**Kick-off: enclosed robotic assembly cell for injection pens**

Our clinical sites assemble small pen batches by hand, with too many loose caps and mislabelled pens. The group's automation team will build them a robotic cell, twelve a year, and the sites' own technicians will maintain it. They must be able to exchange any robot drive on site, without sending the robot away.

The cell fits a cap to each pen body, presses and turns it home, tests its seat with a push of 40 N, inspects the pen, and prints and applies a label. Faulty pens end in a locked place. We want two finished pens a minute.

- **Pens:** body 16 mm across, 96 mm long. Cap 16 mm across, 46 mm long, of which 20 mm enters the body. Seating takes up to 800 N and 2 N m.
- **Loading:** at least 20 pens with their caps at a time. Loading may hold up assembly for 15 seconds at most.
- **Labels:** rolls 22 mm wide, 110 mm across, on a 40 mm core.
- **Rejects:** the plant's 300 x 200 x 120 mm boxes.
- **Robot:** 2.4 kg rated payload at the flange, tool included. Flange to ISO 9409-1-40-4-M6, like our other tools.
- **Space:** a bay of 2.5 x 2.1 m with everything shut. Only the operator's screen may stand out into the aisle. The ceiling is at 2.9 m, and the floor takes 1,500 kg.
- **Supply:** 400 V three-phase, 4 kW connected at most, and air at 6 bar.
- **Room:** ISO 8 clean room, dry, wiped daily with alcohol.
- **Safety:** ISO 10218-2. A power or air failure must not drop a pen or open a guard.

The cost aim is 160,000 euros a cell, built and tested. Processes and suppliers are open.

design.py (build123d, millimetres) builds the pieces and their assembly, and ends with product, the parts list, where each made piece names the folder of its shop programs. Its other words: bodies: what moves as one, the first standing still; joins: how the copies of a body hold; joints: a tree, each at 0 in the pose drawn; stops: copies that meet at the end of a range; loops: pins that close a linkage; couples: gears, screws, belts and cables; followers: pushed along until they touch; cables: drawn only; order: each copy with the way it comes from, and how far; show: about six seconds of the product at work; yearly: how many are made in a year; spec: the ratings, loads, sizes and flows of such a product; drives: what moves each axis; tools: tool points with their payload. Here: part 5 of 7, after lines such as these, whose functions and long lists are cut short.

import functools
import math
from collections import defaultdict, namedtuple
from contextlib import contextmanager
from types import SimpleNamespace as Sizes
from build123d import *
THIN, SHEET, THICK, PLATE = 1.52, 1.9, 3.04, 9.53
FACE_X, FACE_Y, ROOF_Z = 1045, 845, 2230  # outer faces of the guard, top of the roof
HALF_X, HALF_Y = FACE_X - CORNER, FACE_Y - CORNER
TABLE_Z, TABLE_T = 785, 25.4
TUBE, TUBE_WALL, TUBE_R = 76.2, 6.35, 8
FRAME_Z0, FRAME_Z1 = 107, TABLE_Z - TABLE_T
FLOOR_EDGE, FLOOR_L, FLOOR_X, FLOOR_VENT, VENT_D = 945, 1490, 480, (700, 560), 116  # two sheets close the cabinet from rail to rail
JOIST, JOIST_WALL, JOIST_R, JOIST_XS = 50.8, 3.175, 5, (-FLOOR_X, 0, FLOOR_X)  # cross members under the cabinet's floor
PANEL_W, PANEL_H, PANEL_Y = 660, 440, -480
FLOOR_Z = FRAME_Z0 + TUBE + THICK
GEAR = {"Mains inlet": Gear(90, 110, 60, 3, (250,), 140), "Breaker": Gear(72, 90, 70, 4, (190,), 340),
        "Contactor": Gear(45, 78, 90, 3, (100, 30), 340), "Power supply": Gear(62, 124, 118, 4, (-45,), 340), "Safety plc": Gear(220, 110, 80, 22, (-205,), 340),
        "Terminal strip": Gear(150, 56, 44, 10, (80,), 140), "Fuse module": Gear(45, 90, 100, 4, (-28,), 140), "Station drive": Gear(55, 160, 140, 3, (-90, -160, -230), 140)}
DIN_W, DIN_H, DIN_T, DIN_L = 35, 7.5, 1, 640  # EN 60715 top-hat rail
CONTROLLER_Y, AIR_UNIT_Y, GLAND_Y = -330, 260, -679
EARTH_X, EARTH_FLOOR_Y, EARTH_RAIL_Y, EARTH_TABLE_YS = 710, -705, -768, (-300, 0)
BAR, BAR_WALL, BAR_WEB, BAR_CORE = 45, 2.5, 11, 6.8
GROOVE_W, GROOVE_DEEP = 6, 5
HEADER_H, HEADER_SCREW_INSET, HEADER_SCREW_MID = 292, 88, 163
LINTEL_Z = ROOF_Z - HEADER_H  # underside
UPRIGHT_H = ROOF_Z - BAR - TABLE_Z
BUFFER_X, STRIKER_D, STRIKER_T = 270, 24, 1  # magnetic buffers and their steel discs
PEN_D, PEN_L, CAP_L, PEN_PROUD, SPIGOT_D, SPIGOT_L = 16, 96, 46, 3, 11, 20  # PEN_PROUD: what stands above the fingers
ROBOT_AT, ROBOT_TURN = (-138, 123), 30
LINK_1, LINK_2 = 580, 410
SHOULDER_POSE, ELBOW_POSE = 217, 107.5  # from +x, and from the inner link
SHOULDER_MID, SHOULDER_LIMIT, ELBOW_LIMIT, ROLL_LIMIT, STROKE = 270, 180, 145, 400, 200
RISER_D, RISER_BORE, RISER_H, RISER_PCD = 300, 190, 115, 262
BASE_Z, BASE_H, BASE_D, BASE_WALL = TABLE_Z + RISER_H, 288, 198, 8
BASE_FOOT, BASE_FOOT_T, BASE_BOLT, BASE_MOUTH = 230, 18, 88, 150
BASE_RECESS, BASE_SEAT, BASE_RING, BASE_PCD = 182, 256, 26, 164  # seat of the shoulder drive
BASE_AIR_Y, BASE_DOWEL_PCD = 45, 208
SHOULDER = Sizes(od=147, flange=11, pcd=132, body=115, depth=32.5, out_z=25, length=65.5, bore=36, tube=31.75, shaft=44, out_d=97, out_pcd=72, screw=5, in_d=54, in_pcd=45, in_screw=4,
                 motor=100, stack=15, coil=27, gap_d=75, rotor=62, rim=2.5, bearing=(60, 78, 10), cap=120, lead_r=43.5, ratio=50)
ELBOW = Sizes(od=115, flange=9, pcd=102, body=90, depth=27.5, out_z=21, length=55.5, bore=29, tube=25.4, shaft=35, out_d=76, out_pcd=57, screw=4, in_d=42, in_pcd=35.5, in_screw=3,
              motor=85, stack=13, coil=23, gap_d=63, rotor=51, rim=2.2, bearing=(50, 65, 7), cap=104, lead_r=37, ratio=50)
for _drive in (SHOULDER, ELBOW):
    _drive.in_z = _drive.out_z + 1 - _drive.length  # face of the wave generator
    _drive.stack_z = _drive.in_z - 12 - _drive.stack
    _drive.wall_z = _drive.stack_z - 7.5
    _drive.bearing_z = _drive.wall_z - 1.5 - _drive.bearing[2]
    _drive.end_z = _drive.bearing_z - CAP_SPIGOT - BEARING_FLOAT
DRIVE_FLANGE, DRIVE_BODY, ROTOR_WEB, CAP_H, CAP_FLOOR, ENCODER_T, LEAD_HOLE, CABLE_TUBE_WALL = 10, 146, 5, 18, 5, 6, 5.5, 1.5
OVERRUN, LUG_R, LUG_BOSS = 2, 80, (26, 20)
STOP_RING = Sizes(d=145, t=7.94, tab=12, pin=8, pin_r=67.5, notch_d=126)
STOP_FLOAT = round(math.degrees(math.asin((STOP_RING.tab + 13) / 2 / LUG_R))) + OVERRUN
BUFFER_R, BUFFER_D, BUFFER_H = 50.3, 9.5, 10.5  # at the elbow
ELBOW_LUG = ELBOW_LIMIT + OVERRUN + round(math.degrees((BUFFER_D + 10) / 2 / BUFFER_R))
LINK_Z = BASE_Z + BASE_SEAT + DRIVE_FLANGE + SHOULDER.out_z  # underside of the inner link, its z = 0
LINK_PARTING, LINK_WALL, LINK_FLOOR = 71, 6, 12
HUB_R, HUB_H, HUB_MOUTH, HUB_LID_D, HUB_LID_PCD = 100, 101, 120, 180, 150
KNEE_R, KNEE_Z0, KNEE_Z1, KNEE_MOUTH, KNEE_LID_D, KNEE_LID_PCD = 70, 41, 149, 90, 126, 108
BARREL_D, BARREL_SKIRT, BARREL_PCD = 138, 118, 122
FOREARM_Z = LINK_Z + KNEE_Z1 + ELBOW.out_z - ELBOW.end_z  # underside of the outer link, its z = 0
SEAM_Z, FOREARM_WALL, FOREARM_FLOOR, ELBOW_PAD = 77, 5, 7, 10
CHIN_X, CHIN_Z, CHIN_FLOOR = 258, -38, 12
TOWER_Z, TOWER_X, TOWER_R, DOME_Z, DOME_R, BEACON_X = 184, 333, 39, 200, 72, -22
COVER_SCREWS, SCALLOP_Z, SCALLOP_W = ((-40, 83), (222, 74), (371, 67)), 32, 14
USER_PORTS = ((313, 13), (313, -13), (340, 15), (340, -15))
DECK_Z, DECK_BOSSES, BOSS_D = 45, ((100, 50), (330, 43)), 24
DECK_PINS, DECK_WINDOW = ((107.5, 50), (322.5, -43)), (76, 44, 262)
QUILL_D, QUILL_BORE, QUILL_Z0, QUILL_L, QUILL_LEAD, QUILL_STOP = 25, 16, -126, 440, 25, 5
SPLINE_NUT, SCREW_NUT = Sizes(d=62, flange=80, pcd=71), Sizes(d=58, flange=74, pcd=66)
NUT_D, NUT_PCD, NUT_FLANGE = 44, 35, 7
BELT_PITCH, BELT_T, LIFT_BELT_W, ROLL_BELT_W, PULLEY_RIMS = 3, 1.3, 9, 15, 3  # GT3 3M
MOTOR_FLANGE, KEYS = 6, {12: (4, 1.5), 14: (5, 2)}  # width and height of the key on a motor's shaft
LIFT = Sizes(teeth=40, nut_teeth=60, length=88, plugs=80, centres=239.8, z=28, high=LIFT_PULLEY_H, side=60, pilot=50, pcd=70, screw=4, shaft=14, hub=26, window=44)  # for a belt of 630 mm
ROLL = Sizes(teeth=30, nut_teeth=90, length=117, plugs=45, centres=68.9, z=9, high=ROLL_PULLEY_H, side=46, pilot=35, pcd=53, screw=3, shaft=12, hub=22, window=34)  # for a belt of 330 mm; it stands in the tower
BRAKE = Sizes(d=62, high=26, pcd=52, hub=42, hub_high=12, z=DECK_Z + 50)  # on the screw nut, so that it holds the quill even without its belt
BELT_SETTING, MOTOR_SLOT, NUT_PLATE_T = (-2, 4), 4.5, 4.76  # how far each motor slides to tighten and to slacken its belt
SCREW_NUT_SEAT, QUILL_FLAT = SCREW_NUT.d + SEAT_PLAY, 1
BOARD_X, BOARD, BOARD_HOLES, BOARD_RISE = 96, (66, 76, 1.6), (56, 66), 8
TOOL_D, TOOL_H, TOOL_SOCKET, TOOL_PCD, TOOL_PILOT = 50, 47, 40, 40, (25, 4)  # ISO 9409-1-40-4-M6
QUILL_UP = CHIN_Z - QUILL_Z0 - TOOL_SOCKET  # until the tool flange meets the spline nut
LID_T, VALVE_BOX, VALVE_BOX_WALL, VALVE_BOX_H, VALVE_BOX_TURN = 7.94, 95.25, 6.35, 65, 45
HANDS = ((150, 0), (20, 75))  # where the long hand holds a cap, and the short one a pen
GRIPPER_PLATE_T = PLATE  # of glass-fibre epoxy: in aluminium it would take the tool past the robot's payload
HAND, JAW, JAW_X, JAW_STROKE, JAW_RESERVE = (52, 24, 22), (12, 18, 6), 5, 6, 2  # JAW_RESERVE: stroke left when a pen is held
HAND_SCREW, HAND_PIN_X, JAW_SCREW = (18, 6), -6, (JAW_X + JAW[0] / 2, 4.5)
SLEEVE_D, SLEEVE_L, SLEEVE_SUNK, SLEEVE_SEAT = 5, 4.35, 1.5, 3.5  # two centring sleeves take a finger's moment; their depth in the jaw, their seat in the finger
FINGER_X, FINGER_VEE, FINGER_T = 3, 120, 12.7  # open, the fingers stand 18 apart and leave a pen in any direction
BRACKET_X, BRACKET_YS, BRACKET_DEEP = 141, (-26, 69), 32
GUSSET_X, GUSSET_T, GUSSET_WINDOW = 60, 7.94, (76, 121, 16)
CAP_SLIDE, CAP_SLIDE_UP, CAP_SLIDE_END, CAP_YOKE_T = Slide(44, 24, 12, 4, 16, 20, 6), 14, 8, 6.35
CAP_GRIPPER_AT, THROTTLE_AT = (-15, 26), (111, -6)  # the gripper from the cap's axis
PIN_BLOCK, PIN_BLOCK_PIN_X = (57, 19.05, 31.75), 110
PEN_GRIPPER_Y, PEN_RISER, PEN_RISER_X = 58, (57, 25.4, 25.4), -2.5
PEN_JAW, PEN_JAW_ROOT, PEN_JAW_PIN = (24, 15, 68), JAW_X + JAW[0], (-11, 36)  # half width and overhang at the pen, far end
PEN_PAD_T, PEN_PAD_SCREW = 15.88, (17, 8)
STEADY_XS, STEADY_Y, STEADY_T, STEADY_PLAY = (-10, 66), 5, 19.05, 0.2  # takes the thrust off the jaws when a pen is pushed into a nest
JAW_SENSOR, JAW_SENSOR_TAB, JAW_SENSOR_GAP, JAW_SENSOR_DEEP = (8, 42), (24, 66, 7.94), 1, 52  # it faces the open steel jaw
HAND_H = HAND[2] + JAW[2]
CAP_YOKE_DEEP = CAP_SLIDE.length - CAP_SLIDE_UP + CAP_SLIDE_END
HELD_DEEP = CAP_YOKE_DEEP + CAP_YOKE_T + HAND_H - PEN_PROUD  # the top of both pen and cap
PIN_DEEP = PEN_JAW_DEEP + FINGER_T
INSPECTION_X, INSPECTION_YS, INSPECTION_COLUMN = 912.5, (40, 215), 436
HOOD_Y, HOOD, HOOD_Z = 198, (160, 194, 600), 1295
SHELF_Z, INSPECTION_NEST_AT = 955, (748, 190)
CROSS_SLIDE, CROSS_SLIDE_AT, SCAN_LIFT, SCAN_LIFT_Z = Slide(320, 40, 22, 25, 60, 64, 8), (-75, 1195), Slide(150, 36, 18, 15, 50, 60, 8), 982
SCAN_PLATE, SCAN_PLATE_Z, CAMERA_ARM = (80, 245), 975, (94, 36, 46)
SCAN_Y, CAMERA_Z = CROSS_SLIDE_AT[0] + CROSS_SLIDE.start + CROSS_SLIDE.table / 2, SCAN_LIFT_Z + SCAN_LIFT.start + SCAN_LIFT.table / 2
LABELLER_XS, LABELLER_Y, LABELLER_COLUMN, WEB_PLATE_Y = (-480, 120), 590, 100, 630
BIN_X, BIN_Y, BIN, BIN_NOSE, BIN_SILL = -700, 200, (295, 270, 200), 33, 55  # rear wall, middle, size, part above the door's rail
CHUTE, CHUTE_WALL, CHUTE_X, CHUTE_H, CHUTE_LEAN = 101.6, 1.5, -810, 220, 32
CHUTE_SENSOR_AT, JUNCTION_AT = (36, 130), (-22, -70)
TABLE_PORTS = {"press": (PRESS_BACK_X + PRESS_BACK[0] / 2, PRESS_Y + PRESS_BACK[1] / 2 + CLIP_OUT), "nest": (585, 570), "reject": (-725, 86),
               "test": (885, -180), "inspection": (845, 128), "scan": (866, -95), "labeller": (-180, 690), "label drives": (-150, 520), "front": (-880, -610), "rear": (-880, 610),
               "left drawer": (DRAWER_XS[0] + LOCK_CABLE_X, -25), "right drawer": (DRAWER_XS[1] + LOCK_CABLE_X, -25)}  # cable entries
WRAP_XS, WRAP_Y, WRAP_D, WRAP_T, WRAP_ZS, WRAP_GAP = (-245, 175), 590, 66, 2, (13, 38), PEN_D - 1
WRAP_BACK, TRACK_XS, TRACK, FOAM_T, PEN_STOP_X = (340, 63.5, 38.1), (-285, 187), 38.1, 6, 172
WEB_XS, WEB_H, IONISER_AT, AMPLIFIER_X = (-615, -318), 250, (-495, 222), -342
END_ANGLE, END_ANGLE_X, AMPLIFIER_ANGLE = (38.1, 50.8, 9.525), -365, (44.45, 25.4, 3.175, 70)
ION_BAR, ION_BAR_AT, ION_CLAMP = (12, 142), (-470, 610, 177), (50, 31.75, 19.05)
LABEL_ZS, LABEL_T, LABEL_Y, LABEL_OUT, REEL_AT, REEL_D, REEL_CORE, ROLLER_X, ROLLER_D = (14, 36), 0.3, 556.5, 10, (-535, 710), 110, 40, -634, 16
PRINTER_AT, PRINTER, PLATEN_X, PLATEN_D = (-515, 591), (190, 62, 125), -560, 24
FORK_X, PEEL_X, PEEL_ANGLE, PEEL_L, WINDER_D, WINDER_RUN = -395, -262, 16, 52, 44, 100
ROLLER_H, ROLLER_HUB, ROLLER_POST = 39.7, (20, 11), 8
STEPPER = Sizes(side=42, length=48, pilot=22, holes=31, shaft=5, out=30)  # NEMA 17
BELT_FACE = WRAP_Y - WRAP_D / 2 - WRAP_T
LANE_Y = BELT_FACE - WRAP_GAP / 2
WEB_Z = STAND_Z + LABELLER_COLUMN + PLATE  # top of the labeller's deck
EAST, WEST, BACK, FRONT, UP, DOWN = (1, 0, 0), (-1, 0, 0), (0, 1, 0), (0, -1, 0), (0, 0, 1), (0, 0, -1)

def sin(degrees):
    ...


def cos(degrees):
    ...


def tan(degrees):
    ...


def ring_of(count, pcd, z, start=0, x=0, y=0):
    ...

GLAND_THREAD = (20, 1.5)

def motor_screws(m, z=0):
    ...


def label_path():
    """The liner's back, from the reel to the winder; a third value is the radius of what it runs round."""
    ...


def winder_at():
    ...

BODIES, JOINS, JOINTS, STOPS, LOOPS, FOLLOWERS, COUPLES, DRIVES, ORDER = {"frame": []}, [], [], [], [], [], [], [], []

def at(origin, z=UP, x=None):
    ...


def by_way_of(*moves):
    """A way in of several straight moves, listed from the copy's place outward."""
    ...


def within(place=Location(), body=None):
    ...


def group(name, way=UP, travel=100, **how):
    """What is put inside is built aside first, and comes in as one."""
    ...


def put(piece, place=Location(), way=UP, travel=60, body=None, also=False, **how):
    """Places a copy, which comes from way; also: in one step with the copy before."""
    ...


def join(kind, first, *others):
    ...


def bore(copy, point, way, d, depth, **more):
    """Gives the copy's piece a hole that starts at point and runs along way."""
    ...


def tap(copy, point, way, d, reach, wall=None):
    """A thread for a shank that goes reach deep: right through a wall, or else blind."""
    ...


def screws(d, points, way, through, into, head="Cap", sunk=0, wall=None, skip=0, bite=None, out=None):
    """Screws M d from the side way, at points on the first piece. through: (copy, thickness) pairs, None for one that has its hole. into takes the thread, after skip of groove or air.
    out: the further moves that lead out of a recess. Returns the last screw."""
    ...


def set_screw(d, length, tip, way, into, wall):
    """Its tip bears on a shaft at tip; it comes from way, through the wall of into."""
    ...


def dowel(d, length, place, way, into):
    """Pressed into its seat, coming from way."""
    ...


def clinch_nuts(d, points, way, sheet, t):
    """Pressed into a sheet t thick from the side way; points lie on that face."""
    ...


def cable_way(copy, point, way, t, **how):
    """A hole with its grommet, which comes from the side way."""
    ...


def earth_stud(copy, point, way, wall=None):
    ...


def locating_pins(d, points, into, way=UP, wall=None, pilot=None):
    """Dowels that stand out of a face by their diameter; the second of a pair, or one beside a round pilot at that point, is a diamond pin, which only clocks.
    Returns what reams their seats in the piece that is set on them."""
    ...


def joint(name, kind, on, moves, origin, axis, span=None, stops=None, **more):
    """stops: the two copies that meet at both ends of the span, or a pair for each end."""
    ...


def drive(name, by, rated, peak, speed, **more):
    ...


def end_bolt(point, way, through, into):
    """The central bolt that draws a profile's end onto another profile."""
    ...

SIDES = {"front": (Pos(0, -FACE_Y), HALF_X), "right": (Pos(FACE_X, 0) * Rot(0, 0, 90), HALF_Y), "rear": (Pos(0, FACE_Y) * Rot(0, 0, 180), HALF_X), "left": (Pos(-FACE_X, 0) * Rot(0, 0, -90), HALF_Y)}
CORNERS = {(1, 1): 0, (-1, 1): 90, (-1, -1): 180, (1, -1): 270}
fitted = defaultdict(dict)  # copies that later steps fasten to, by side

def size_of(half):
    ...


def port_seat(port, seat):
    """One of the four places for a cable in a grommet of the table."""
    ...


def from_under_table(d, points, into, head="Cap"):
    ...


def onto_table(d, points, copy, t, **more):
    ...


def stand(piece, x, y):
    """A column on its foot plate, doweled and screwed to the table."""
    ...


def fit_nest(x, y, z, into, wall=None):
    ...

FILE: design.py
def fit_slide(name, s, place, on, moves, into, force):
    """A guided air slide, screwed to a plate by its ends. Returns its table."""
    with within(place):
        body, table = put(f"{name.capitalize()} body", way=UP, travel=200, body=on), put(f"{name.capitalize()} table", body=moves, also=True)
        screws(4, [(x, v * s.w / 4, s.h) for x, v in ((7, -1), (s.length - 7, 1))], UP, [(body, s.h)], into, sunk=5, wall=PLATE)
        joint(name, "slide", on, moves, (s.start + s.table / 2, 0, s.h), EAST, (0, s.travel), (table, body))
    drive(name, (body, table), force, round(1.2 * force), 250)
    return table

def fit_scan_slides(front, face):
    table = fit_slide("cross slide", CROSS_SLIDE, at((face, *CROSS_SLIDE_AT), WEST, BACK), "frame", "scan carriage", front, 100)
    face -= CROSS_SLIDE.h + CROSS_SLIDE.t + PLATE
    with within(body="scan carriage"):
        plate = put("Scan plate", at((face, SCAN_Y, SCAN_PLATE_Z), EAST), WEST, 30)
        screws(4, [(face, SCAN_Y + u * 22, CROSS_SLIDE_AT[1] + v * 14) for u, v in CORNERS], WEST, [(plate, PLATE)], table)
        table = fit_slide("scan lift", SCAN_LIFT, at((face, SCAN_Y, SCAN_LIFT_Z), WEST, UP), "scan carriage", "scan head", plate, 55)
    face, y = face - SCAN_LIFT.h - SCAN_LIFT.t, SCAN_Y + SCAN_LIFT.w / 2
    with within(body="scan head"):
        with group("side camera", WEST, 30):
            arm, camera = put("Camera arm", Pos(face, y, CAMERA_Z)), put("Vision sensor", at((INSPECTION_NEST_AT[0], y, CAMERA_Z), BACK), BACK, 20)
            screws(4, [(INSPECTION_NEST_AT[0] + s * 15, y - THICK, CAMERA_Z) for s in (-1, 1)], FRONT, [(arm, THICK)], camera)
        screws(4, [(face - THICK, SCAN_Y - 8, CAMERA_Z + s * 14) for s in (-1, 1)], WEST, [(arm, THICK)], table)


def fit_inspection():
    columns = [stand("Inspection column", INSPECTION_X, y) for y in INSPECTION_YS]
    front_x, back_x = INSPECTION_X - BAR / 2, INSPECTION_X + BAR / 2
    with group("inspection back", EAST, 30):
        back = put("Inspection back", at((back_x, 0, SHELF_Z), EAST))
        head = put("Camera head", at((back_x, HOOD_Y, HOOD_Z + 245), WEST, FRONT), WEST)
        screws(6, [(back_x + PLATE, HOOD_Y, HOOD_Z + z) for z in (100, 400)], EAST, [(back, PLATE)], head)
        edge = HOOD_Y + HOOD[1] / 2 - SHEET
        cheek = put("Inspection cheek", at((back_x - 67.5, edge - 2, HOOD_Z - 155), FRONT), WEST)
        screws(5, [(back_x + PLATE, edge - 2 - PLATE / 2, HOOD_Z - z) for z in (50, 260)], EAST, [(back, PLATE)], cheek)
    with group("inspection front", WEST):
        front = put("Inspection front", at((front_x - PLATE, 0, SHELF_Z), EAST))
        shelf = put("Inspection shelf", Pos(front_x, 0, SHELF_Z - PLATE), DOWN)
        screws(5, [(front_x - PLATE / 2, y, SHELF_Z - PLATE) for y in (95, 160)], DOWN, [(shelf, PLATE)], front)
        cable_way(shelf, (*port_seat("inspection", 1), SHELF_Z), UP, PLATE)
        fit_nest(*INSPECTION_NEST_AT, SHELF_Z, shelf, PLATE)
    for y, column in zip(INSPECTION_YS, columns):
        screws(5, [(back_x + PLATE, y + BAR / 2, SHELF_Z + z) for z in (20, 230)], EAST, [(back, PLATE)], column, skip=GROOVE_DEEP, bite=5)
        screws(5, [(front_x - PLATE, y - BAR / 2, SHELF_Z + z) for z in (50, 270)], WEST, [(front, PLATE)], column, skip=GROOVE_DEEP, bite=5, out=[(-200, 0, 0)])
    fit_scan_slides(front, front_x - PLATE)
    hood = put("Inspection hood", Pos(back_x + 15 - HOOD[0], HOOD_Y, HOOD_Z), WEST, 170)
    for s in (-1, 1):
        screws(4, [(back_x + PLATE / 2, HOOD_Y + s * HOOD[1] / 2, HOOD_Z + z) for z in (105, 325, 545)], (0, s, 0), [(hood, SHEET)], back, head="Button")


def fit_driven_roller(name, piece, x, y, deck, speed):
    """On the shaft of a stepper motor that hangs under the deck."""
    m = STEPPER
    with within(Pos(x, y, WEB_Z)):
        case, shaft = put("Label motor", Pos(0, 0, -PLATE), DOWN, 40), put("Label motor shaft", Pos(0, 0, -PLATE), body=name, also=True)
        bore(deck, (0, 0, 0), DOWN, m.pilot + 0.5, PLATE)
        screws(3, ring_of(4, math.sqrt(2) * m.holes, 0, 45), UP, [(deck, PLATE)], case, "Flat")
        with within(body=name):
            wheel = put(piece, way=UP, travel=30)
            bore(wheel, (0, 0, 0.5), UP, m.shaft + 0.02, m.out - PLATE + 2, through=False, ream=True)
            set_screw(4, 8, (0, 0.5 - m.shaft / 2, 5.5), FRONT, wheel, (ROLLER_HUB[0] - m.shaft) / 2 + 0.5)
        joint(name, "hinge", "frame", name, (0, 0, 0), UP)
    drive(name, (case, shaft), 0.3, 0.4, speed)
    return wheel


def fit_idler(name, piece, x, y, deck):
    """It turns on a shoulder screw."""
    with within(Pos(x, y, WEB_Z)):
        wheel = put(piece, way=UP, travel=30, body=name)
        bore(wheel, (0, 0, 0), UP, ROLLER_POST + 0.1, ROLLER_H, ream=True)
        put("Roller post", way=UP, travel=55)
        tap(deck, (0, 0, 0), DOWN, 6, 0, PLATE)
        joint(name, "hinge", "frame", name, (0, 0, ROLLER_H / 2), UP)
    return wheel


def fit_web_plate(deck):
    """The upright plate with its end angle, the ioniser and the gap sensor's amplifier."""
    under, back, top, (x, z), leg = WEB_Z - PLATE, WEB_PLATE_Y + PLATE, WEB_Z + WEB_H, IONISER_AT, END_ANGLE_X + END_ANGLE[2] / 2
    web = put("Web plate", at((0, back, WEB_Z), FRONT))
    screws(5, [(u, WEB_PLATE_Y + PLATE / 2, under) for u in (WEB_XS[0] + 35, WEB_XS[1] - 20)], DOWN, [(deck, PLATE)], web)
    angle = put("End angle", Pos(END_ANGLE_X, WEB_PLATE_Y - END_ANGLE[1], WEB_Z), FRONT, 20)
    screws(4, [(leg, back, WEB_Z + w) for w in (60, WEB_H - 50)], BACK, [(web, PLATE)], angle)
    screws(5, [(leg + 14, WEB_PLATE_Y - END_ANGLE[1] + END_ANGLE[2] / 2, under)], DOWN, [(deck, PLATE)], angle)
    for w in (14, 32):
        bore(angle, (leg + 14, WEB_PLATE_Y - END_ANGLE[1], top - w), BACK, 6.6, END_ANGLE[2])  # for the fibres
    unit = put("Ioniser unit", at((x, WEB_PLATE_Y, WEB_Z + z), FRONT), FRONT)
    screws(4, [(x + u * 39, WEB_PLATE_Y - 8, WEB_Z + z + v * 20) for u, v in CORNERS], FRONT, [(unit, 8)], web, wall=PLATE)
    cable_way(web, (x, back, WEB_Z + z), BACK, PLATE)
    (x, y, z), (long, deep, high) = ION_BAR_AT, ION_CLAMP
    clamp = put("Ion bar clamp", Pos(x - long / 2, WEB_PLATE_Y - deep / 2, WEB_Z + z - high / 2), FRONT, 20)
    screws(4, [(x - long / 2 + s * 16, back, WEB_Z + z) for s in (-1, 1)], BACK, [(web, PLATE)], clamp)
    put("Ionising bar", at((x, y, WEB_Z + z), WEST), WEST, long + 5)
    bore(clamp, (x, y, WEB_Z + z), WEST, ION_BAR[0], long, ream=True)
    set_screw(4, 8, (x - long / 2, y + 0.02 - ION_BAR[0] / 2, WEB_Z + z), FRONT, clamp, y + 0.02 - ION_BAR[0] / 2 - WEB_PLATE_Y + deep)
    _, _, t, long = AMPLIFIER_ANGLE
    foot = put("Amplifier angle", at((AMPLIFIER_X - 19 - t, WEB_PLATE_Y + long - 7, top), FRONT), UP, 20)
    sensor = put("Label sensor", Pos(AMPLIFIER_X, WEB_PLATE_Y + long / 2 - 7, top + t), UP, 30)
    screws(4, [(AMPLIFIER_X + u, WEB_PLATE_Y + PLATE / 2, top + t + 18) for u in (-11, 11)], UP, [(sensor, 18), (foot, t)], web, sunk=4.3)


def fit_labeller():
    columns = [stand("Labeller column", x, LABELLER_Y) for x in LABELLER_XS]
    under, middle = WEB_Z - PLATE, sum(WRAP_XS) / 2
    with group("labeller"):
        deck = put("Labeller deck", Pos(0, LABELLER_Y, under))
        fit_web_plate(deck)
        # The platen feeds the web at the belt's speed, and the winder takes the liner up at a limited torque
        driver = fit_driven_roller("wrap belt", "Wrap roller", WRAP_XS[1], WRAP_Y, deck, 720)
        fit_driven_roller("label feed", "Platen", PLATEN_X, LABEL_Y - PLATEN_D / 2, deck, 2100)
        fit_driven_roller("liner winder", "Liner winder", *winder_at(), deck, 1200)
        x, y = sum(TRACK_XS) / 2, BELT_FACE - WRAP_GAP - FOAM_T
        track = put("Pen track", Pos(x, y - TRACK / 2, WEB_Z), UP, 45)
        screws(5, [(x + s * 200, y - TRACK / 2, under) for s in (-1, 1)], DOWN, [(deck, PLATE)], track)
        join("glue", put("Track foam", Pos(x, y + FOAM_T / 2, WEB_Z + WRAP_ZS[0]), UP, 30), track)
    for x, column in zip(LABELLER_XS, columns):
        screws(8, [(x, LABELLER_Y + s * BAR / 2, WEB_Z) for s in (-1, 1)], UP, [(deck, PLATE)], column, "Flat")
    idler = fit_idler("wrap idler", "Wrap idler", WRAP_XS[0], WRAP_Y, deck)
    rear, inset = label_path()[0][1], ROLLER_D / 2 + LABEL_T
    for name, piece, x, y in (("label reel", "Label reel", *REEL_AT), ("rear web roller", "Web roller", ROLLER_X, rear - inset), ("front web roller", "Web roller", ROLLER_X, LABEL_Y + inset)):
        fit_idler(name, piece, x, y, deck)
    backing = (middle, BELT_FACE + WRAP_T + 0.1 + WRAP_BACK[1] / 2)
    for piece, (x, y), span in (("Label printer", PRINTER_AT, 80), ("Belt backing", backing, 110)):
        unit = put(piece, Pos(x, y, WEB_Z), **by_way_of((0, 0, 41), (0, -130, 0)))
        screws(5, [(x + s * span, y, under) for s in (-1, 1)], DOWN, [(deck, PLATE)], unit)
    belt = put("Wrap belt", Pos(middle, WRAP_Y, WEB_Z), UP, 35)
    COUPLES.append({"follows": "wrap idler", "drive": "wrap belt", "between": [idler, driver], "belt": belt})
    wedge = [(PEEL_X - u, LABEL_Y - u * tan(PEEL_ANGLE / 2)) for u in (PEEL_L - 6, PEEL_L - 16)]
    for piece, (x, y), points in (("Gap fork", (FORK_X, LABEL_Y), ((0, -8), (0, 8))), ("Peel edge", (0, 0), wedge), ("Pen stop", (PEN_STOP_X, LANE_Y), ((-6, 0), (6, 0)))):
        unit = put(piece, Pos(x, y, WEB_Z), UP, 45)
        screws(3, [(x + u, y + v, under) for u, v in points], DOWN, [(deck, PLATE)], unit)
    put("Label web", Pos(0, 0, WEB_Z), UP, 50)  # every guide is open at the top, so roll and web drop in together


CHUTE_PLACE = Pos(CHUTE_X - BIN_X, 0, BIN[2]) * Rot(0, CHUTE_LEAN, 0)  # on the reject box


def fit_reject_box():
    deep, wide, high = BIN
    face, middle = -deep - BIN_NOSE, (BIN_SILL + high) / 2
    with within(Pos(BIN_X, BIN_Y, TABLE_Z)):
        with group("reject box"):
            box = put("Reject box")
            join("weld", put("Reject wall", at((0, 0, high / 2), EAST), EAST), box)  # TIG
            shelf = put("Reject shelf", Pos(face / 2, 0, BIN_SILL), WEST, deep + BIN_NOSE + 5)
            join("weld", shelf, box)
            bore(shelf, (TABLE_PORTS["reject"][0] - BIN_X, TABLE_PORTS["reject"][1] - BIN_Y, BIN_SILL + SHEET), DOWN, 24, SHEET)  # cable way
            with within(CHUTE_PLACE):
                chute, (x, z) = put("Reject chute"), CHUTE_SENSOR_AT
                join("weld", chute, box)
                sensor = put("Chute sensor", at((x, -CHUTE / 2, z), FRONT), FRONT, 20)
                screws(4, [(x, CHUTE_WALL - CHUTE / 2, z + s * 22) for s in (-1, 1)], BACK, [(chute, CHUTE_WALL)], sensor, head="Button", bite=6, out=[(0, 200, 0)])
                bore(chute, (x, CHUTE_WALL - CHUTE / 2, z), FRONT, 8, CHUTE_WALL)  # for its beam
            x, y = JUNCTION_AT
            junction = put("Reject junction", Pos(x, y, high), FRONT, 40)
            screws(4, [(x + s * 12, y, high - SHEET) for s in (-1, 1)], DOWN, [(box, SHEET)], junction, head="Button", out=[(0, 0, -20), (face - 20, 0, 0)])
            bore(box, (x, y, high), DOWN, 8, SHEET)  # its cable
            catch = put("Flap catch", Pos(face + STRIKER_T + 10, wide / 2 - SHEET - 10, middle - 40), WEST, 30)
            screws(4, [(face + STRIKER_T + 10, wide / 2, middle + z) for z in (-25, 25)], BACK, [(box, SHEET)], catch, head="Button", bite=6)
            join("rests", put("Reject bin", Pos(face / 2, 0, BIN_SILL + SHEET), WEST, deep + BIN_NOSE + 5), shelf)
            with within(body="reject flap"), group("reject flap", WEST, 60):
                flap = put("Reject flap", at((face - SHEET, 0, middle), EAST))
                join("glue", put("Striker", at((face, wide / 2 - SHEET - 14, middle), EAST), EAST, 10), flap)
                knob = put("Flap knob", at((face - SHEET, wide / 2 - 55, middle), WEST), WEST)
                screws(5, [(face, wide / 2 - 55, middle)], EAST, [(flap, SHEET)], knob, head="Button")
            pivot = (face - SHEET - 4.1, -wide / 2 - 4)
            for z in (middle - 48, middle + 48):
                place = Pos(*pivot, z) * Rot(0, 0, 90)
                pin, leaf = put("Flap hinge pin", place, (-1, -1, 0), 30), put("Flap hinge leaf", place, body="reject flap", also=True)
                join("weld", pin, box)
                join("weld", leaf, flap)
        joint("reject flap", "hinge", "frame", "reject flap", (*pivot, middle), UP, (0, 90), (leaf, pin))
    onto_table(5, [(BIN_X - x, BIN_Y + s * (wide / 2 + 14)) for x in (35, deep - 110) for s in (-1, 1)], box, SHEET, head="Button")


def build_drive(name, d, housed, output, bush):
    """Reducer, motor, bearing, encoder and cable tube of one joint; housed and output are the bodies on its two sides."""
    spins = f"{name.lower()} rotor"
    with within(body=housed):
        reducer = put(f"{name} reducer")
        flange, wave = put(f"{name} output", body=output, also=True), put(f"{name} wave generator", body=spins, also=True)
        with within(body=spins):
            shaft = put(f"{name} rotor shaft", way=DOWN)
            screws(d.in_screw, ring_of(6, d.in_pcd, d.in_z - ROTOR_WEB), DOWN, [(shaft, ROTOR_WEB)], wave, bite=d.in_screw)
        coils, magnets = put(f"{name} stator", way=DOWN), put(f"{name} rotor", body=spins, also=True)
        housing = put(f"{name} housing", way=DOWN, travel=120)
        join("glue", magnets, shaft)
        join("glue", coils, housing)
        screws(d.screw, ring_of(12, d.pcd, d.flange, 15), UP, [(reducer, d.flange)], housing)
        put(f"{name} bearing outer", way=DOWN, travel=25)  # it floats in its seat: the reducer locates the shaft
        join("press", put(f"{name} bearing inner", body=spins, also=True), shaft)
        join("glue", put(f"{name} encoder ring", way=DOWN, travel=20, body=spins), shaft)
        reader = put(f"{name} encoder", also=True)
        cap, floor = put(f"{name} cap", way=DOWN, travel=25), d.end_z - CAP_H
        screws(3, ring_of(4, d.cap - 11, floor, 45), DOWN, [(cap, CAP_H)], housing)
        screws(3, ring_of(2, d.bearing[0] - 2, floor, 90), DOWN, [(cap, CAP_FLOOR)], reader)
        tube = put(f"{name} cable tube", way=DOWN, travel=150)
        join("glue", tube, cap)
        join("press", put(bush, at((0, 0, floor), DOWN), DOWN, 15), tube)
        bore(housing, (-d.lead_r, 0, d.end_z), UP, LEAD_HOLE, d.wall_z - d.end_z)
        for x, t in ((-d.lead_r, CAP_H), (d.bearing[0] / 2 - 1, CAP_FLOOR)):  # the leads of motor and encoder
            bore(cap, (x, 0, floor), UP, LEAD_HOLE, t)
        joint(spins, "hinge", housed, spins, (0, 0, d.in_z), UP)
    return Sizes(housing=housing, reducer=reducer, flange=flange, wave=wave, motor=(coils, magnets), spins=spins)


BASE_PLACE = Pos(*ROBOT_AT) * Rot(0, 0, ROBOT_TURN)
LINK_PLACE = Pos(*ROBOT_AT, LINK_Z) * Rot(0, 0, SHOULDER_POSE)
FOREARM_PLACE = LINK_PLACE * Pos(LINK_1, 0, FOREARM_Z - LINK_Z) * Rot(0, 0, ELBOW_POSE)
QUILL_PLACE = FOREARM_PLACE * Pos(LINK_2, 0, QUILL_Z0)


def fit_robot_base():
    with within(BASE_PLACE):
        pinned = locating_pins(8, ring_of(2, RISER_PCD, TABLE_Z, 45), "Table rear-1")
        riser = put("Robot riser", Pos(0, 0, TABLE_Z))
        pinned(riser)
        screws(10, ring_of(4, RISER_PCD, BASE_Z), UP, [(riser, RISER_H)], "Table rear-1", sunk=RISER_H - 45, wall=TABLE_T)
        pinned = locating_pins(8, ring_of(2, BASE_DOWEL_PCD, BASE_Z), riser)
        with group("robot base"):
            base = put("Robot base", Pos(0, 0, BASE_Z))
            pinned(base)
            with group("connector plate", DOWN):
                plate = put("Connector plate", Pos(0, 0, BASE_Z - THICK))
                for piece, y in (("Base connector", 0), ("Air coupling", BASE_AIR_Y)):
                    put(piece, at((0, y, BASE_Z - THICK), DOWN), DOWN, 30)
                    put("Panel nut", Pos(0, y, BASE_Z), UP, 30)
            screws(4, ring_of(4, BASE_MOUTH + 18, BASE_Z - THICK), DOWN, [(plate, THICK)], base, bite=4.5)
        screws(10, ring_of(4, 2 * math.sqrt(2) * BASE_BOLT, BASE_Z + BASE_FOOT_T, 45), UP, [(base, BASE_FOOT_T)], riser, sunk=1.5)
        seat = LINK_Z - SHOULDER.out_z
        pinned = locating_pins(5, ring_of(1, BASE_PCD, BASE_Z + BASE_SEAT, 30), base, pilot=(0, 0, BASE_Z + BASE_SEAT))
        with within(Pos(0, 0, seat)), group("shoulder drive", UP, 150):
            unit = build_drive("Shoulder", SHOULDER, "frame", "inner link", "Shoulder guide")
        pinned(unit.housing, DRIVE_FLANGE)
        screws(6, ring_of(6, BASE_PCD, seat), UP, [(unit.housing, DRIVE_FLANGE)], base)
        with within(Pos(0, 0, seat + SHOULDER.flange) * Rot(0, 0, SHOULDER_MID - ROBOT_TURN)):
            pin = dowel(STOP_RING.pin, 20, at((-STOP_RING.pin_r, 0, 12), DOWN), UP, unit.reducer)
            bore(unit.reducer, (-STOP_RING.pin_r, 0, 0), DOWN, STOP_RING.pin, 8)
            unit.ring = put("Stop ring", Pos(0, 0, SHOULDER.screw), UP, 20, body="stop ring")
            joint("stop ring", "hinge", "frame", "stop ring", (0, 0, SHOULDER.screw), UP, (-STOP_FLOAT, STOP_FLOAT), (unit.ring, pin))
        join("press", put("Shoulder seal", Pos(0, 0, LINK_Z), UP, 20), base)
    return unit


def fit_inner_link(shoulder):
    with within(LINK_PLACE, "inner link"):
        pinned = locating_pins(5, ring_of(2, SHOULDER.out_pcd, 0, 15), shoulder.flange)
        with group("inner link", UP, 20):
            link = put("Inner link")
            lug = screws(8, [(-LUG_R, 0, 0)], DOWN, [], link, bite=10)  # its head is the shoulder's lug
        FOLLOWERS.append({"joint": "stop ring", "between": [shoulder.ring, lug], "pushed": True})
        pinned(link)
        screws(SHOULDER.screw, ring_of(12, SHOULDER.out_pcd, LINK_FLOOR), UP, [(link, LINK_FLOOR)], shoulder.flange)
        join("press", put("Shoulder clamp", Pos(0, 0, LINK_FLOOR), UP, HUB_H), link)
        # Shoulder and elbow have the robot's own ranges, and their stops lie just beyond; in the cell the controller's safely limited position keeps the arm off guard and stations
        joint("shoulder", "hinge", "frame", "inner link", (0, 0, 0), UP, (SHOULDER_MID - SHOULDER_POSE - SHOULDER_LIMIT, SHOULDER_MID - SHOULDER_POSE + SHOULDER_LIMIT))
        with within(Pos(LINK_1, 0)):
            pinned = locating_pins(5, ring_of(2, ELBOW.out_pcd, KNEE_Z1, 15), link)
            screws(6, [(BUFFER_R * cos(ELBOW_LUG), s * BUFFER_R * sin(ELBOW_LUG), KNEE_Z1) for s in (-1, 1)], UP, [], link, bite=8)  # their heads are the elbow's lugs
            with within(Pos(0, 0, KNEE_Z1 + ELBOW.out_z) * Rot(0, 0, ELBOW_POSE) * Rot(180, 0, 0)), group("elbow drive", DOWN, 30):
                elbow = build_drive("Elbow", ELBOW, "outer link", "inner link", "Elbow clamp")
                put("Elbow buffer", Pos(BUFFER_R, 0, ELBOW.flange), UP, 20, body="outer link")
                tap(elbow.reducer, (BUFFER_R, 0, ELBOW.flange), DOWN, 5, 7)
                join("press", put("Elbow seal", Pos(0, 0, ELBOW.out_z), UP, 20, body="outer link"), elbow.housing)
            pinned(elbow.flange)
            screws(ELBOW.screw, ring_of(12, ELBOW.out_pcd, KNEE_Z1 - LINK_FLOOR), DOWN, [(link, LINK_FLOOR)], elbow.flange, out=[(0, 0, -100)])
            join("press", put("Elbow guide", at((0, 0, KNEE_Z1 - LINK_FLOOR), DOWN), DOWN, KNEE_Z1 - KNEE_Z0), link)
            joint("elbow", "hinge", "inner link", "outer link", (0, 0, KNEE_Z1), UP, (-ELBOW_LIMIT - ELBOW_POSE, ELBOW_LIMIT - ELBOW_POSE))
            lid = put("Elbow lid", at((0, 0, KNEE_Z0), DOWN), DOWN, 20)
            screws(4, ring_of(4, KNEE_LID_PCD, KNEE_Z0 - 8, 45), DOWN, [(lid, 8)], link, sunk=4.2)
        lid = put("Shoulder lid", Pos(0, 0, HUB_H), UP, 20)
        screws(4, ring_of(3, HUB_LID_PCD, HUB_H + 9, 60), UP, [(lid, 9)], link, sunk=4.5, bite=5)
    # 2.4 and 1.3 N m through 50 to 1 at 70 %, held to the reducers' ratings. At the shoulder's full speed the loaded forearm asks 31 N m of the elbow.
    for name, unit, rated, peak, speed in (("shoulder", shoulder, 76, 216, 210), ("elbow", elbow, 39, 98, 330)):
        COUPLES.append({"follows": unit.spins, "drive": name, "ratio": -50, "between": [unit.wave, unit.flange], "unit": True})
        drive(name, unit.motor, rated, peak, speed)
    return elbow


def fit_belt_motor(name, m):
    spins, face = f"{name.lower()} motor", DECK_Z + PLATE
    with within(Pos(LINK_2 - m.centres, 0)):
        with group(spins, UP, 60):
            case, shaft = put(f"{name} motor", Pos(0, 0, face)), put(f"{name} motor shaft", Pos(0, 0, face), body=spins, also=True)
            with within(body=spins):
                wheel = put(f"{name} pulley", Pos(0, 0, m.z), DOWN, 30)
                set_screw(3, 5, (0, m.shaft / 2, m.z + m.high + 3.5), BACK, wheel, (m.hub - m.shaft) / 2)
        nuts = put(f"{name} nut plate", Pos(0, 0, DECK_Z - NUT_PLATE_T), DOWN, 45)
        joint(spins, "hinge", "outer link", spins, (0, 0, face), UP)
    screws(m.screw, motor_screws(m, face + MOTOR_FLANGE), UP, [(case, MOTOR_FLANGE), (None, PLATE)], nuts, wall=NUT_PLATE_T, bite=4)
    return case, shaft, wheel


def fit_outer_link(elbow):
    with within(FOREARM_PLACE, "outer link"):
        pinned = locating_pins(5, ring_of(1, BARREL_PCD, 0), elbow.housing)
        link = put("Outer link", travel=40)
        pinned(link, ELBOW_PAD)
        screws(5, ring_of(6, BARREL_PCD, ELBOW_PAD, 30), UP, [(link, ELBOW_PAD)], elbow.housing)
        with within(Pos(LINK_2, 0)):
            housing, spline = put("Spline nut housing", travel=130), put("Spline nut", body="spline nut", also=True)
            screws(4, ring_of(4, SPLINE_NUT.pcd, CHIN_Z + CHIN_FLOOR + NUT_FLANGE, 45), UP, [(housing, NUT_FLANGE)], link, bite=5)
            with within(body="spline nut"):
                roll_wheel = put("Spline nut pulley", Pos(0, 0, ROLL.z), UP, 80)
                screws(3, ring_of(4, NUT_PCD, ROLL.z + ROLL.high, 45), UP, [(roll_wheel, ROLL.high)], spline, sunk=3.3)
        pinned = locating_pins(5, [(x, y, DECK_Z) for x, y in DECK_PINS], link)  # they bring the screw nut in line with the spline nut
        with group("drive deck", UP, 80):
            deck, face = put("Drive deck", Pos(0, 0, DECK_Z)), DECK_Z + PLATE
            pinned(deck, PLATE)
            with within(Pos(LINK_2, 0)):
                housing, nut = put("Screw nut housing", travel=30), put("Screw nut", body="screw nut", also=True)
                screws(4, ring_of(4, SCREW_NUT.pcd, face + NUT_FLANGE, 45), UP, [(housing, NUT_FLANGE)], deck, wall=PLATE)
                with within(body="screw nut"):
                    lift_wheel = put("Screw nut pulley", at((0, 0, LIFT.z + LIFT.high), DOWN), DOWN, 20)
                    screws(3, ring_of(4, NUT_PCD, LIFT.z, 45), DOWN, [(lift_wheel, LIFT.high)], nut, sunk=3.3)
                brake, lining = put("Quill brake", Pos(0, 0, BRAKE.z), UP, 20), put("Quill brake disc", Pos(0, 0, BRAKE.z), body="screw nut", also=True)
                screws(3, ring_of(3, BRAKE.pcd, BRAKE.z + BRAKE.high), UP, [(brake, BRAKE.high)], housing, bite=4)
                with within(body="screw nut"):
                    screws(3, ring_of(3, NUT_PCD, BRAKE.z + 2 + BRAKE.hub_high), UP, [(lining, BRAKE.hub_high)], nut)
            lift, roll = fit_belt_motor("Lift", LIFT), fit_belt_motor("Roll", ROLL)
            corners = [(BOARD_X + sx * BOARD_HOLES[0] / 2, sy * BOARD_HOLES[1] / 2) for sx, sy in CORNERS]
            standoffs = [put("Board standoff", Pos(x, y, face), UP, 12, also=k > 0) for k, (x, y) in enumerate(corners)]
            board = put("Arm board", Pos(BOARD_X, 0, face + BOARD_RISE), UP, 90)
            for (x, y), standoff in zip(corners, standoffs):
                tap(deck, (x, y, face), DOWN, 3, 6, PLATE)
                screws(3, [(x, y, face + BOARD_RISE + BOARD[2])], UP, [(board, BOARD[2])], standoff, head="Button", bite=3)
                bore(board, (x, y, face + BOARD_RISE + BOARD[2]), DOWN, 3.2, BOARD[2])
        screws(5, [(x, s * y, face) for x, y in DECK_BOSSES for s in (-1, 1)], UP, [(deck, PLATE)], link)
        belts = [put(piece, Pos(LINK_2, 0, m.z + PULLEY_RIMS / 2), in_place="wound") for piece, m in (("Roll belt", ROLL), ("Lift belt", LIFT))]
        with group("link cover", UP, 90):
            cover = put("Link cover")
            bush = put("Quill bush", Pos(LINK_2, 0), UP, 35)
            join("glue", bush, cover)
            for k, (piece, x, y, z) in enumerate([("User socket", *USER_PORTS[0], TOWER_Z), *(("Air port", x, y, TOWER_Z) for x, y in USER_PORTS[1:]), ("Arm beacon", BEACON_X, 0, DOME_Z)]):
                put(piece, Pos(x, y, z), UP, 12, also=k > 0)
                tap(cover, (x, y, z), DOWN, 10, 8, FOREARM_WALL + 1)
        for s in (-1, 1):
            screws(5, [(x, s * y, SCALLOP_Z) for x, y in COVER_SCREWS], DOWN, [(link, SEAM_Z - SCALLOP_Z)], cover, bite=7.5, out=[(0, 0, -30), (0, s * 200, 0)])
        with within(Pos(LINK_2, 0)):
            quill = put("Quill", Pos(0, 0, QUILL_Z0), DOWN, QUILL_L + QUILL_Z0 - CHIN_Z + 5, body="quill")
            stop = put("Quill stop", Pos(0, 0, QUILL_Z0 + QUILL_L), UP, 15, body="quill")
            joint("roll", "hinge", "outer link", "spline nut", (0, 0, CHIN_Z), UP, (-ROLL_LIMIT, ROLL_LIMIT))
            joint("quill", "slide", "spline nut", "quill", (0, 0, CHIN_Z), UP, (QUILL_UP - STROKE, QUILL_UP), ((stop, bush), ("Tool flange-1", spline)), after={"shoulder": 100})
            joint("screw nut", "hinge", "outer link", "screw nut", (0, 0, DECK_Z), UP)
    # The controller also turns the screw nut with the roll, so that the quill keeps its height; only the stroke's share is coupled here
    COUPLES.extend([{"follows": "screw nut", "drive": "quill", "ratio": -360 / QUILL_LEAD, "between": [nut, quill], "unit": True},
                    {"follows": "lift motor", "drive": "screw nut", "between": [lift[2], lift_wheel], "belt": belts[1]},
                    {"follows": "roll motor", "drive": "roll", "between": [roll[2], roll_wheel], "belt": belts[0]}])
    drive("quill", lift[:2], 205, 600, 830, brake=True, **{"with": "roll"})  # 0.64 N m through 1.5 to 1 and a lead of 25, at 85 %
    drive("roll", roll[:2], 3.9, 11, 1200)  # 1.4 N m through 3 to 1
    return quill


LID_Z = TOOL_SOCKET - TOOL_H - LID_T
HAND_Z = LID_Z - VALVE_BOX_H - GRIPPER_PLATE_T
HELD_Z = HAND_Z - HELD_DEEP
PEN_HAND = Pos(*HANDS[1], HAND_Z) * Rot(0, 0, VALVE_BOX_TURN)


def put_gripper(hand, seat, wall=None):
    """A gripper under z = 0, on one dowel. Returns its body, and its jaws by their sides."""
    pinned = locating_pins(3, [(HAND_PIN_X, 0, 0)], seat, DOWN, wall)
    body = put("Gripper body", way=DOWN, travel=10)
    pinned(body)
    return body, {side: put("Gripper jaw", Rot(0, 0, 180 * (side < 0)), body=f"{hand} jaw {n}", also=True) for n, side in ((1, 1), (2, -1))}


def put_sleeves(side, jaw):
    for s in (-1, 1):
        join("press", put("Centring sleeve", Pos(side * JAW_SCREW[0], s * JAW_SCREW[1], SLEEVE_SUNK - SLEEVE_L - HAND_H), DOWN, 6, also=s > 0), jaw)


def onto_sleeves(side, travel):
    """A finger's way in: from its side, then up."""
    return by_way_of((0, 0, SLEEVE_SUNK - SLEEVE_L - 0.15), (side * travel, 0, 0))


def fasten_finger(side, finger, jaw):
    places = [(side * JAW_SCREW[0], s * JAW_SCREW[1]) for s in (-1, 1)]
    screws(3, [(x, y, -HAND_H - FINGER_T) for x, y in places], DOWN, [(finger, FINGER_T), (None, SLEEVE_SUNK)], jaw, sunk=5.2, bite=3)
    for x, y in places:
        bore(finger, (x, y, -HAND_H), DOWN, SLEEVE_D, SLEEVE_SEAT, through=False, ream=True)

def drive_jaw(name, on, side, body, jaw, finger, held):
    joint(name, "slide", on, name, (side * JAW_SCREW[0], 0, -HAND[2]), (side, 0, 0), (0, JAW_STROKE), ((finger, held), (jaw, body)))
    drive(name, (body, jaw), 40, 40, 40)


def teach_pin(point, into):
    put("Teach pin", at(point, DOWN), DOWN, 10)
    tap(into, point, UP, 5, 6)


def fit_cap_hand(plate):
    """z = 0 is the plate's underside. The slide lowers the cap onto the pen; nothing of the hand hangs low on the fingers' open side."""
    inner, (near, far), (x, y) = BRACKET_X - PLATE, BRACKET_YS, map(sum, zip(HANDS[0], CAP_GRIPPER_AT))
    rib, leg, under = near + GUSSET_T / 2, far - PIN_BLOCK[1] / 2, -CAP_YOKE_DEEP - CAP_YOKE_T
    with group("cap hand", DOWN):
        bracket = put("Hand bracket", at((inner, 0, 0), EAST))
        with group("cap slide", EAST, 30):
            place = at((BRACKET_X, y, CAP_SLIDE_UP), EAST, DOWN)
            case, table = put("Cap slide body", place), put("Cap slide table", place, body="cap slide", also=True)
            with within(body="cap slide"):
                yoke = put("Cap yoke", Pos(x, y, under), DOWN, 10)
                screws(3, [(HANDS[0][0], y + s * HAND_SCREW[1], under) for s in (-1, 1)], DOWN, [(yoke, CAP_YOKE_T)], table, sunk=3.3)
                with within(Pos(x, y, under)):
                    body, jaws = put_gripper("cap", yoke, CAP_YOKE_T)
                    screws(3, [(-HAND_SCREW[0], s * HAND_SCREW[1], CAP_YOKE_T) for s in (-1, 1)], UP, [(yoke, CAP_YOKE_T)], body, "Button", bite=9)
                    axis = Pos(-CAP_GRIPPER_AT[0], -CAP_GRIPPER_AT[1], -HAND_H)
                    held = put("Pen cap", axis * Pos(0, 0, PEN_PROUD - CAP_L), DOWN, 20)
                    for n, side, piece in ((1, 1, "Outer cap finger"), (2, -1, "Inner cap finger")):
                        with within(body=f"cap jaw {n}"):
                            put_sleeves(side, jaws[side])
                            finger = put(piece, axis * Pos(0, 0, -FINGER_T), **onto_sleeves(side, 15))
                            fasten_finger(side, finger, jaws[side])
                            drive_jaw(f"cap jaw {n}", "cap slide", side, body, jaws[side], finger, held)
        screws(3, [(inner, y, -z) for z in (7, 24)], WEST, [(bracket, PLATE)], case, sunk=4)
        gusset = put("Hand gusset", at((0, near + GUSSET_T, 0), FRONT), WEST, 20)
        screws(3, [(BRACKET_X, rib, 8 - BRACKET_DEEP)], EAST, [(bracket, PLATE)], gusset, sunk=4)
        holder = put("Pin block", Pos(inner - PIN_BLOCK[0] / 2, leg, -PIN_DEEP), WEST, 20)
        screws(3, [(BRACKET_X, leg, z - PIN_DEEP) for z in (7, 24)], EAST, [(bracket, PLATE)], holder, sunk=4)
        teach_pin((PIN_BLOCK_PIN_X, leg, -PIN_DEEP), holder)
    screws(4, [(inner + PLATE / 2, v, GRIPPER_PLATE_T) for v in (-8, leg)], UP, [(plate, GRIPPER_PLATE_T)], bracket, sunk=4.3)
    screws(3, [(GUSSET_X + 7, rib, GRIPPER_PLATE_T)], UP, [(plate, GRIPPER_PLATE_T)], gusset, sunk=4)
    put("Slide throttle", Pos(*THROTTLE_AT, GRIPPER_PLATE_T), UP, 15)
    tap(plate, (*THROTTLE_AT, GRIPPER_PLATE_T), DOWN, 5, 0, GRIPPER_PLATE_T)
    joint("cap slide", "slide", "quill", "cap slide", (BRACKET_X + CAP_SLIDE.h, y, 0), DOWN, (0, CAP_SLIDE.travel), (table, case))
    drive("cap slide", (case, table), 20, 25, 200)


def fit_pen_hand(plate):
    """z = 0 is the plate's underside, on the pen's axis. The jaws pass over the neighbours in a tray; only their pads reach down."""
    high, (wide, _, t), end = PEN_RISER[2], JAW_SENSOR_TAB, PEN_RISER_X - PEN_RISER[0] / 2
    steady = put("Jaw steady", at((0, STEADY_Y, 0), FRONT), DOWN, 20)
    screws(4, [(x, STEADY_Y - STEADY_T / 2, GRIPPER_PLATE_T) for x in (14, 40)], UP, [(plate, GRIPPER_PLATE_T)], steady, sunk=4.3, bite=10)
    with within(Pos(0, PEN_GRIPPER_Y)):
        with group("pen hand", DOWN):
            riser = put("Pen riser", Pos(PEN_RISER_X, 0, -high))
            with within(Pos(0, 0, -high)):
                body, jaws = put_gripper("pen", riser)
                screws(3, [(s * HAND_SCREW[0], s * HAND_SCREW[1], high) for s in (-1, 1)], UP, [(riser, high)], body, sunk=5, bite=9)
                held = put("Pen", Pos(0, -PEN_GRIPPER_Y, high - HELD_DEEP - PEN_L), DOWN, 20)
                for n, side, piece in ((1, 1, "Right pen jaw"), (2, -1, "Left pen jaw")):
                    with within(body=f"pen jaw {n}"):
                        put_sleeves(side, jaws[side])
                        with group(piece.lower(), **onto_sleeves(side, 30)), within(Pos(0, -PEN_GRIPPER_Y, -HAND_H - FINGER_T)):
                            long = put(piece)
                            with within(Pos(0, 0, -PEN_PAD_T) * Rot(0, 0, 180 * (side < 0))):
                                pad = put("Pen pad", way=DOWN, travel=10)
                                screws(3, [(PEN_PAD_SCREW[0], s * PEN_PAD_SCREW[1], 0) for s in (-1, 1)], DOWN, [(pad, PEN_PAD_T)], long, sunk=3.3, bite=7)
                            if side < 0:
                                teach_pin((*PEN_JAW_PIN, 0), long)
                        fasten_finger(side, long, jaws[side])
                        drive_jaw(f"pen jaw {n}", "quill", side, body, jaws[side], pad, held)
            tab, level = put("Jaw sensor tab", at((end - t, 0, -0.5), EAST), WEST, 20), -JAW_SENSOR_DEEP
            screws(3, [(end - t, 0, s * 6 - high / 2) for s in (-1, 1)], WEST, [(tab, t)], riser, "Button")
            put("Jaw sensor", at((-PEN_JAW_ROOT - JAW_STROKE - JAW_SENSOR_GAP, 0, level), WEST), WEST, 20)
            bore(tab, (end - t, 0, level), EAST, JAW_SENSOR[0], t, ream=True)
            set_screw(4, 8, (end - t / 2, 0.02 - JAW_SENSOR[0] / 2, level), FRONT, tab, (wide - JAW_SENSOR[0]) / 2 + 0.02)
        screws(4, [(s * HAND_SCREW[0], -s * HAND_SCREW[1], GRIPPER_PLATE_T) for s in (-1, 1)], UP, [(plate, GRIPPER_PLATE_T)], riser, sunk=4.3)


def fit_gripper():
    """Both hands reach the press's nest when that is out. The long one also carries the capped pen to probe, camera, labeller and chute."""
    wall = VALVE_BOX - VALVE_BOX_WALL
    with within(QUILL_PLACE, "quill"):
        with group("gripper", **by_way_of((0, 0, -45), (400, -300, 0))):
            flange = put("Tool flange")
            with within(Rot(0, 0, VALVE_BOX_TURN)):
                pinned = locating_pins(6, ring_of(1, TOOL_PCD, LID_Z + LID_T, 225), flange, DOWN, pilot=(0, 0, LID_Z + LID_T))
                with group("valve box lid", DOWN):
                    lid = put("Valve box lid", Pos(0, 0, LID_Z))
                    join("press", put("Centring ring", Pos(0, 0, LID_Z), UP, 15), lid)
                pinned(lid, LID_T)
                screws(6, ring_of(4, TOOL_PCD, LID_Z), DOWN, [(lid, LID_T)], flange)
                pinned = locating_pins(3, ring_of(2, wall, LID_Z, 90), lid, DOWN, LID_T)
                box = put("Valve box", Pos(0, 0, LID_Z - VALVE_BOX_H), DOWN)
                pinned(box)
                screws(3, ring_of(4, math.sqrt(2) * wall, LID_Z + LID_T, 45), UP, [(lid, LID_T)], box, "Button")
                for y in (-22, 22):
                    valve = put("Gripper valve", at((-VALVE_BOX / 2, y, LID_Z - 38), WEST), WEST)
                    screws(3, [(-VALVE_BOX / 2 - 10, y + s * 14, LID_Z - 38) for s in (-1, 1)], WEST, [(valve, 10)], box, wall=VALVE_BOX_WALL)
                    cable_way(box, (VALVE_BOX_WALL - VALVE_BOX / 2, y, LID_Z - 38), EAST, VALVE_BOX_WALL, **by_way_of((10, 0, 0), (0, 0, -45)))
                under_box = locating_pins(3, ring_of(2, wall, HAND_Z + GRIPPER_PLATE_T, 90), box, DOWN)
            with group("hands", DOWN):
                plate = put("Gripper plate", Pos(0, 0, HAND_Z))
                with within(Pos(0, 0, HAND_Z)):
                    fit_cap_hand(plate)
                with within(PEN_HAND):
                    fit_pen_hand(plate)
            with within(Rot(0, 0, VALVE_BOX_TURN)):
                under_box(plate, GRIPPER_PLATE_T)
                screws(3, ring_of(4, math.sqrt(2) * wall, HAND_Z, 45)[1:], DOWN, [(plate, GRIPPER_PLATE_T)], box)
        for z in (12, 30):
            set_screw(6, 12, (0, QUILL_D / 2 - QUILL_FLAT, z), BACK, flange, (TOOL_D - QUILL_D) / 2 + QUILL_FLAT)


def fit_switchgear(floor):
    earth_stud(floor, (EARTH_X, EARTH_FLOOR_Y, FLOOR_Z), UP, THICK)
    with within(Pos(FLOOR_X, PANEL_Y, FLOOR_Z)):
        feet = [(x, 60) for x in (-280, -90, 90, 280)]
        clinch_nuts(5, [(x, y, -THICK) for x, y in feet], DOWN, floor, THICK)
        panel, rails = put("Mounting panel"), {}
        screws(5, [(x, y, THICK) for x, y in feet], UP, [(panel, THICK), (None, THICK)], None, bite=2)
        for z in sorted({gear.z for gear in GEAR.values()}):
            xs = (-290, -100, 100, 290)
            clinch_nuts(5, [(x, THICK, z) for x in xs], BACK, panel, THICK)
            rails[z] = put("Din rail", at((0, 0, z), FRONT), FRONT)
            screws(5, [(x, -DIN_T, z) for x in xs], FRONT, [(rails[z], DIN_T), (None, THICK)], None, head="Button", bite=2)
        for piece, (*_, xs, z) in GEAR.items():
            for x in xs:
                join("snap", put(piece, at((x, 0, z), FRONT), FRONT, 20), rails[z])


def fit_controls():
    under = FLOOR_Z - THICK
    for s, name, piece, side in ((1, "switchgear", "Switchgear floor", "right"), (-1, "robot controls", "Cabinet floor", "left")):
        units = [("Cabinet fan" if s < 0 else "Outlet filter", (s * FLOOR_VENT[0], FLOOR_VENT[1]), (62, 62))]
        with group(name, **by_way_of((0, 0, 20), (-s * 100, 0, 0), (0, -FLOOR_L - 110, 0))):
            floor = fitted[side]["floor"] = put(piece, Pos(0, 0, under))
            if s > 0:
                fit_switchgear(floor)
            else:
                units += [("Robot controller", (-FLOOR_X, CONTROLLER_Y), (190, 150)), ("Air unit", (-FLOOR_X, AIR_UNIT_Y), (110, 25))]
            for unit, (x, y), (u, v) in units:
                screws(5, [(x + k * u, y + k * v, under) for k in (-1, 1)], DOWN, [(floor, THICK)], put(unit, Pos(x, y, FLOOR_Z)), head="Button", bite=6.5)
        for end, k in (("front", -1), ("rear", 1)):
            screws(5, [(s * x, k * (FLOOR_L / 2 - 7), FLOOR_Z) for x in (200, 760)], UP, [(floor, THICK)], fitted[end]["bottom"], wall=TUBE_WALL, out=[(0, k * 150, 0)])
        screws(5, [(s * (FLOOR_EDGE - 7), y, FLOOR_Z) for y in (-400, 400)], UP, [(floor, THICK)], fitted[side]["bottom"], wall=TUBE_WALL, out=[(s * 150, 0, 0)])
        screws(4, [(s * 12, y, FLOOR_Z) for y in (-400, 0, 400)], UP, [(floor, THICK)], fitted["joists"][0], wall=JOIST_WALL)
    earth_stud(fitted["front"]["bottom"], (EARTH_X, EARTH_RAIL_Y, FRAME_Z0 + TUBE), UP, TUBE_WALL)
    x = FLOOR_X + GEAR["Mains inlet"].xs[0]
    put("Mains gland", Pos(x, GLAND_Y, FLOOR_Z), UP, 15)
    put("Gland nut", at((x, GLAND_Y, under), DOWN), DOWN, 15)
    bore(fitted["right"]["floor"], (x, GLAND_Y, FLOOR_Z), DOWN, GLAND_THREAD[0] + 0.5, THICK)


def erect_guard():
    roof = ROOF_Z - BAR
    for name, (place, half) in SIDES.items():
        side = fitted[name]
        with within(place):
            for s in (-1, 1):
                side[s] = put("Wall upright" if name == "right" else "Upright", at((s * (half - BAR / 2), BAR, TABLE_Z), UP, (s, 0, 0)), FRONT, 100)
                from_under_table(8, [(s * (half - BAR / 2), BAR / 2)], side[s], "Flat")
            side["lintel"] = put(f"{size_of(half)} lintel", at((BAR - half, BAR / 2, LINTEL_Z + BAR / 2), EAST, UP), FRONT)
            for s in (-1, 1):
                end_bolt((s * half, BAR / 2, LINTEL_Z + BAR / 2), (s, 0, 0), side[s], side["lintel"])
            if name == "right":
                wall = put("Right wall", at((0, 2 * BAR, TABLE_Z + UPRIGHT_H / 2 - 2), BACK), UP, UPRIGHT_H + 10)
                for s in (-1, 1):
                    screws(4, [(s * (half - BAR / 2), 2 * BAR + THIN, TABLE_Z + z) for z in (60, 700, UPRIGHT_H - 60)], BACK, [(wall, THIN)], side[s], head="Button")
            else:
                side["lock"] = put("Guard lock", Pos(0, BAR, LINTEL_Z), BACK)
                screws(5, [(s * 28, BAR + 32, LINTEL_Z + BAR / 2) for s in (-1, 1)], BACK, [(side["lock"], 32)], side["lintel"], sunk=6)
            side["roof"] = put(f"{size_of(half)} roof rail", at((-half, BAR, roof + BAR / 2), EAST, UP))
            for s in (-1, 1):
                for y in (BAR / 2, 1.5 * BAR):
                    end_bolt((s * (half - BAR / 2), y, ROOF_Z), UP, side["roof"], side[s])
    beam_ = put("Roof beam", at((2 * BAR - FACE_X, 0, roof + BAR / 2), EAST, UP))
    cross = put("Roof cross plate", Pos(0, 0, roof - THICK), DOWN, 20)
    screws(5, [(s * 90, s * BAR / 2, roof - THICK) for s in (-1, 1)], DOWN, [(cross, THICK)], beam_, skip=GROOVE_DEEP)
    for name, (place, half) in SIDES.items():
        side = fitted[name]
        with within(place):
            member = beam_ if half == HALF_Y else put("Roof strut", at((0, 2 * BAR, roof + BAR / 2), BACK, UP))
            gusset = put("Roof gusset", Pos(0, BAR, roof - THICK) * Rot(0, 0, 90), FRONT, 130)
            screws(5, [(s * 85, 1.5 * BAR, roof - THICK) for s in (-1, 1)], DOWN, [(gusset, THICK)], side["roof"], skip=GROOVE_DEEP)
            screws(5, [(s * BAR / 2, 3 * BAR, roof - THICK) for s in (-1, 1)], DOWN, [(gusset, THICK)], member, skip=GROOVE_DEEP, out=[(0, 250, 0)])
            if half == HALF_X:
                screws(5, [(s * BAR / 2, FACE_Y - 2 * BAR, roof - THICK) for s in (-1, 1)], DOWN, [(cross, THICK)], member, skip=GROOVE_DEEP)
            header, ends = put(f"{size_of(half)} header", at((0, 0, ROOF_Z - HEADER_H / 2), FRONT), FRONT), half - HEADER_SCREW_INSET
            row = (-ends, -HEADER_SCREW_MID, HEADER_SCREW_MID, ends)
            for rail, z, xs in (("roof", roof, row), ("lintel", LINTEL_Z, row if half == HALF_Y else (-ends, ends))):
                points = [(x, -THIN, z + BAR / 2) for x in xs]
                screws(4, points, FRONT, [(None, THIN)], side[rail], head="Button")
                for point in points:
                    bore(header, point, BACK, 5, THIN)  # wide, since the holes lie far apart
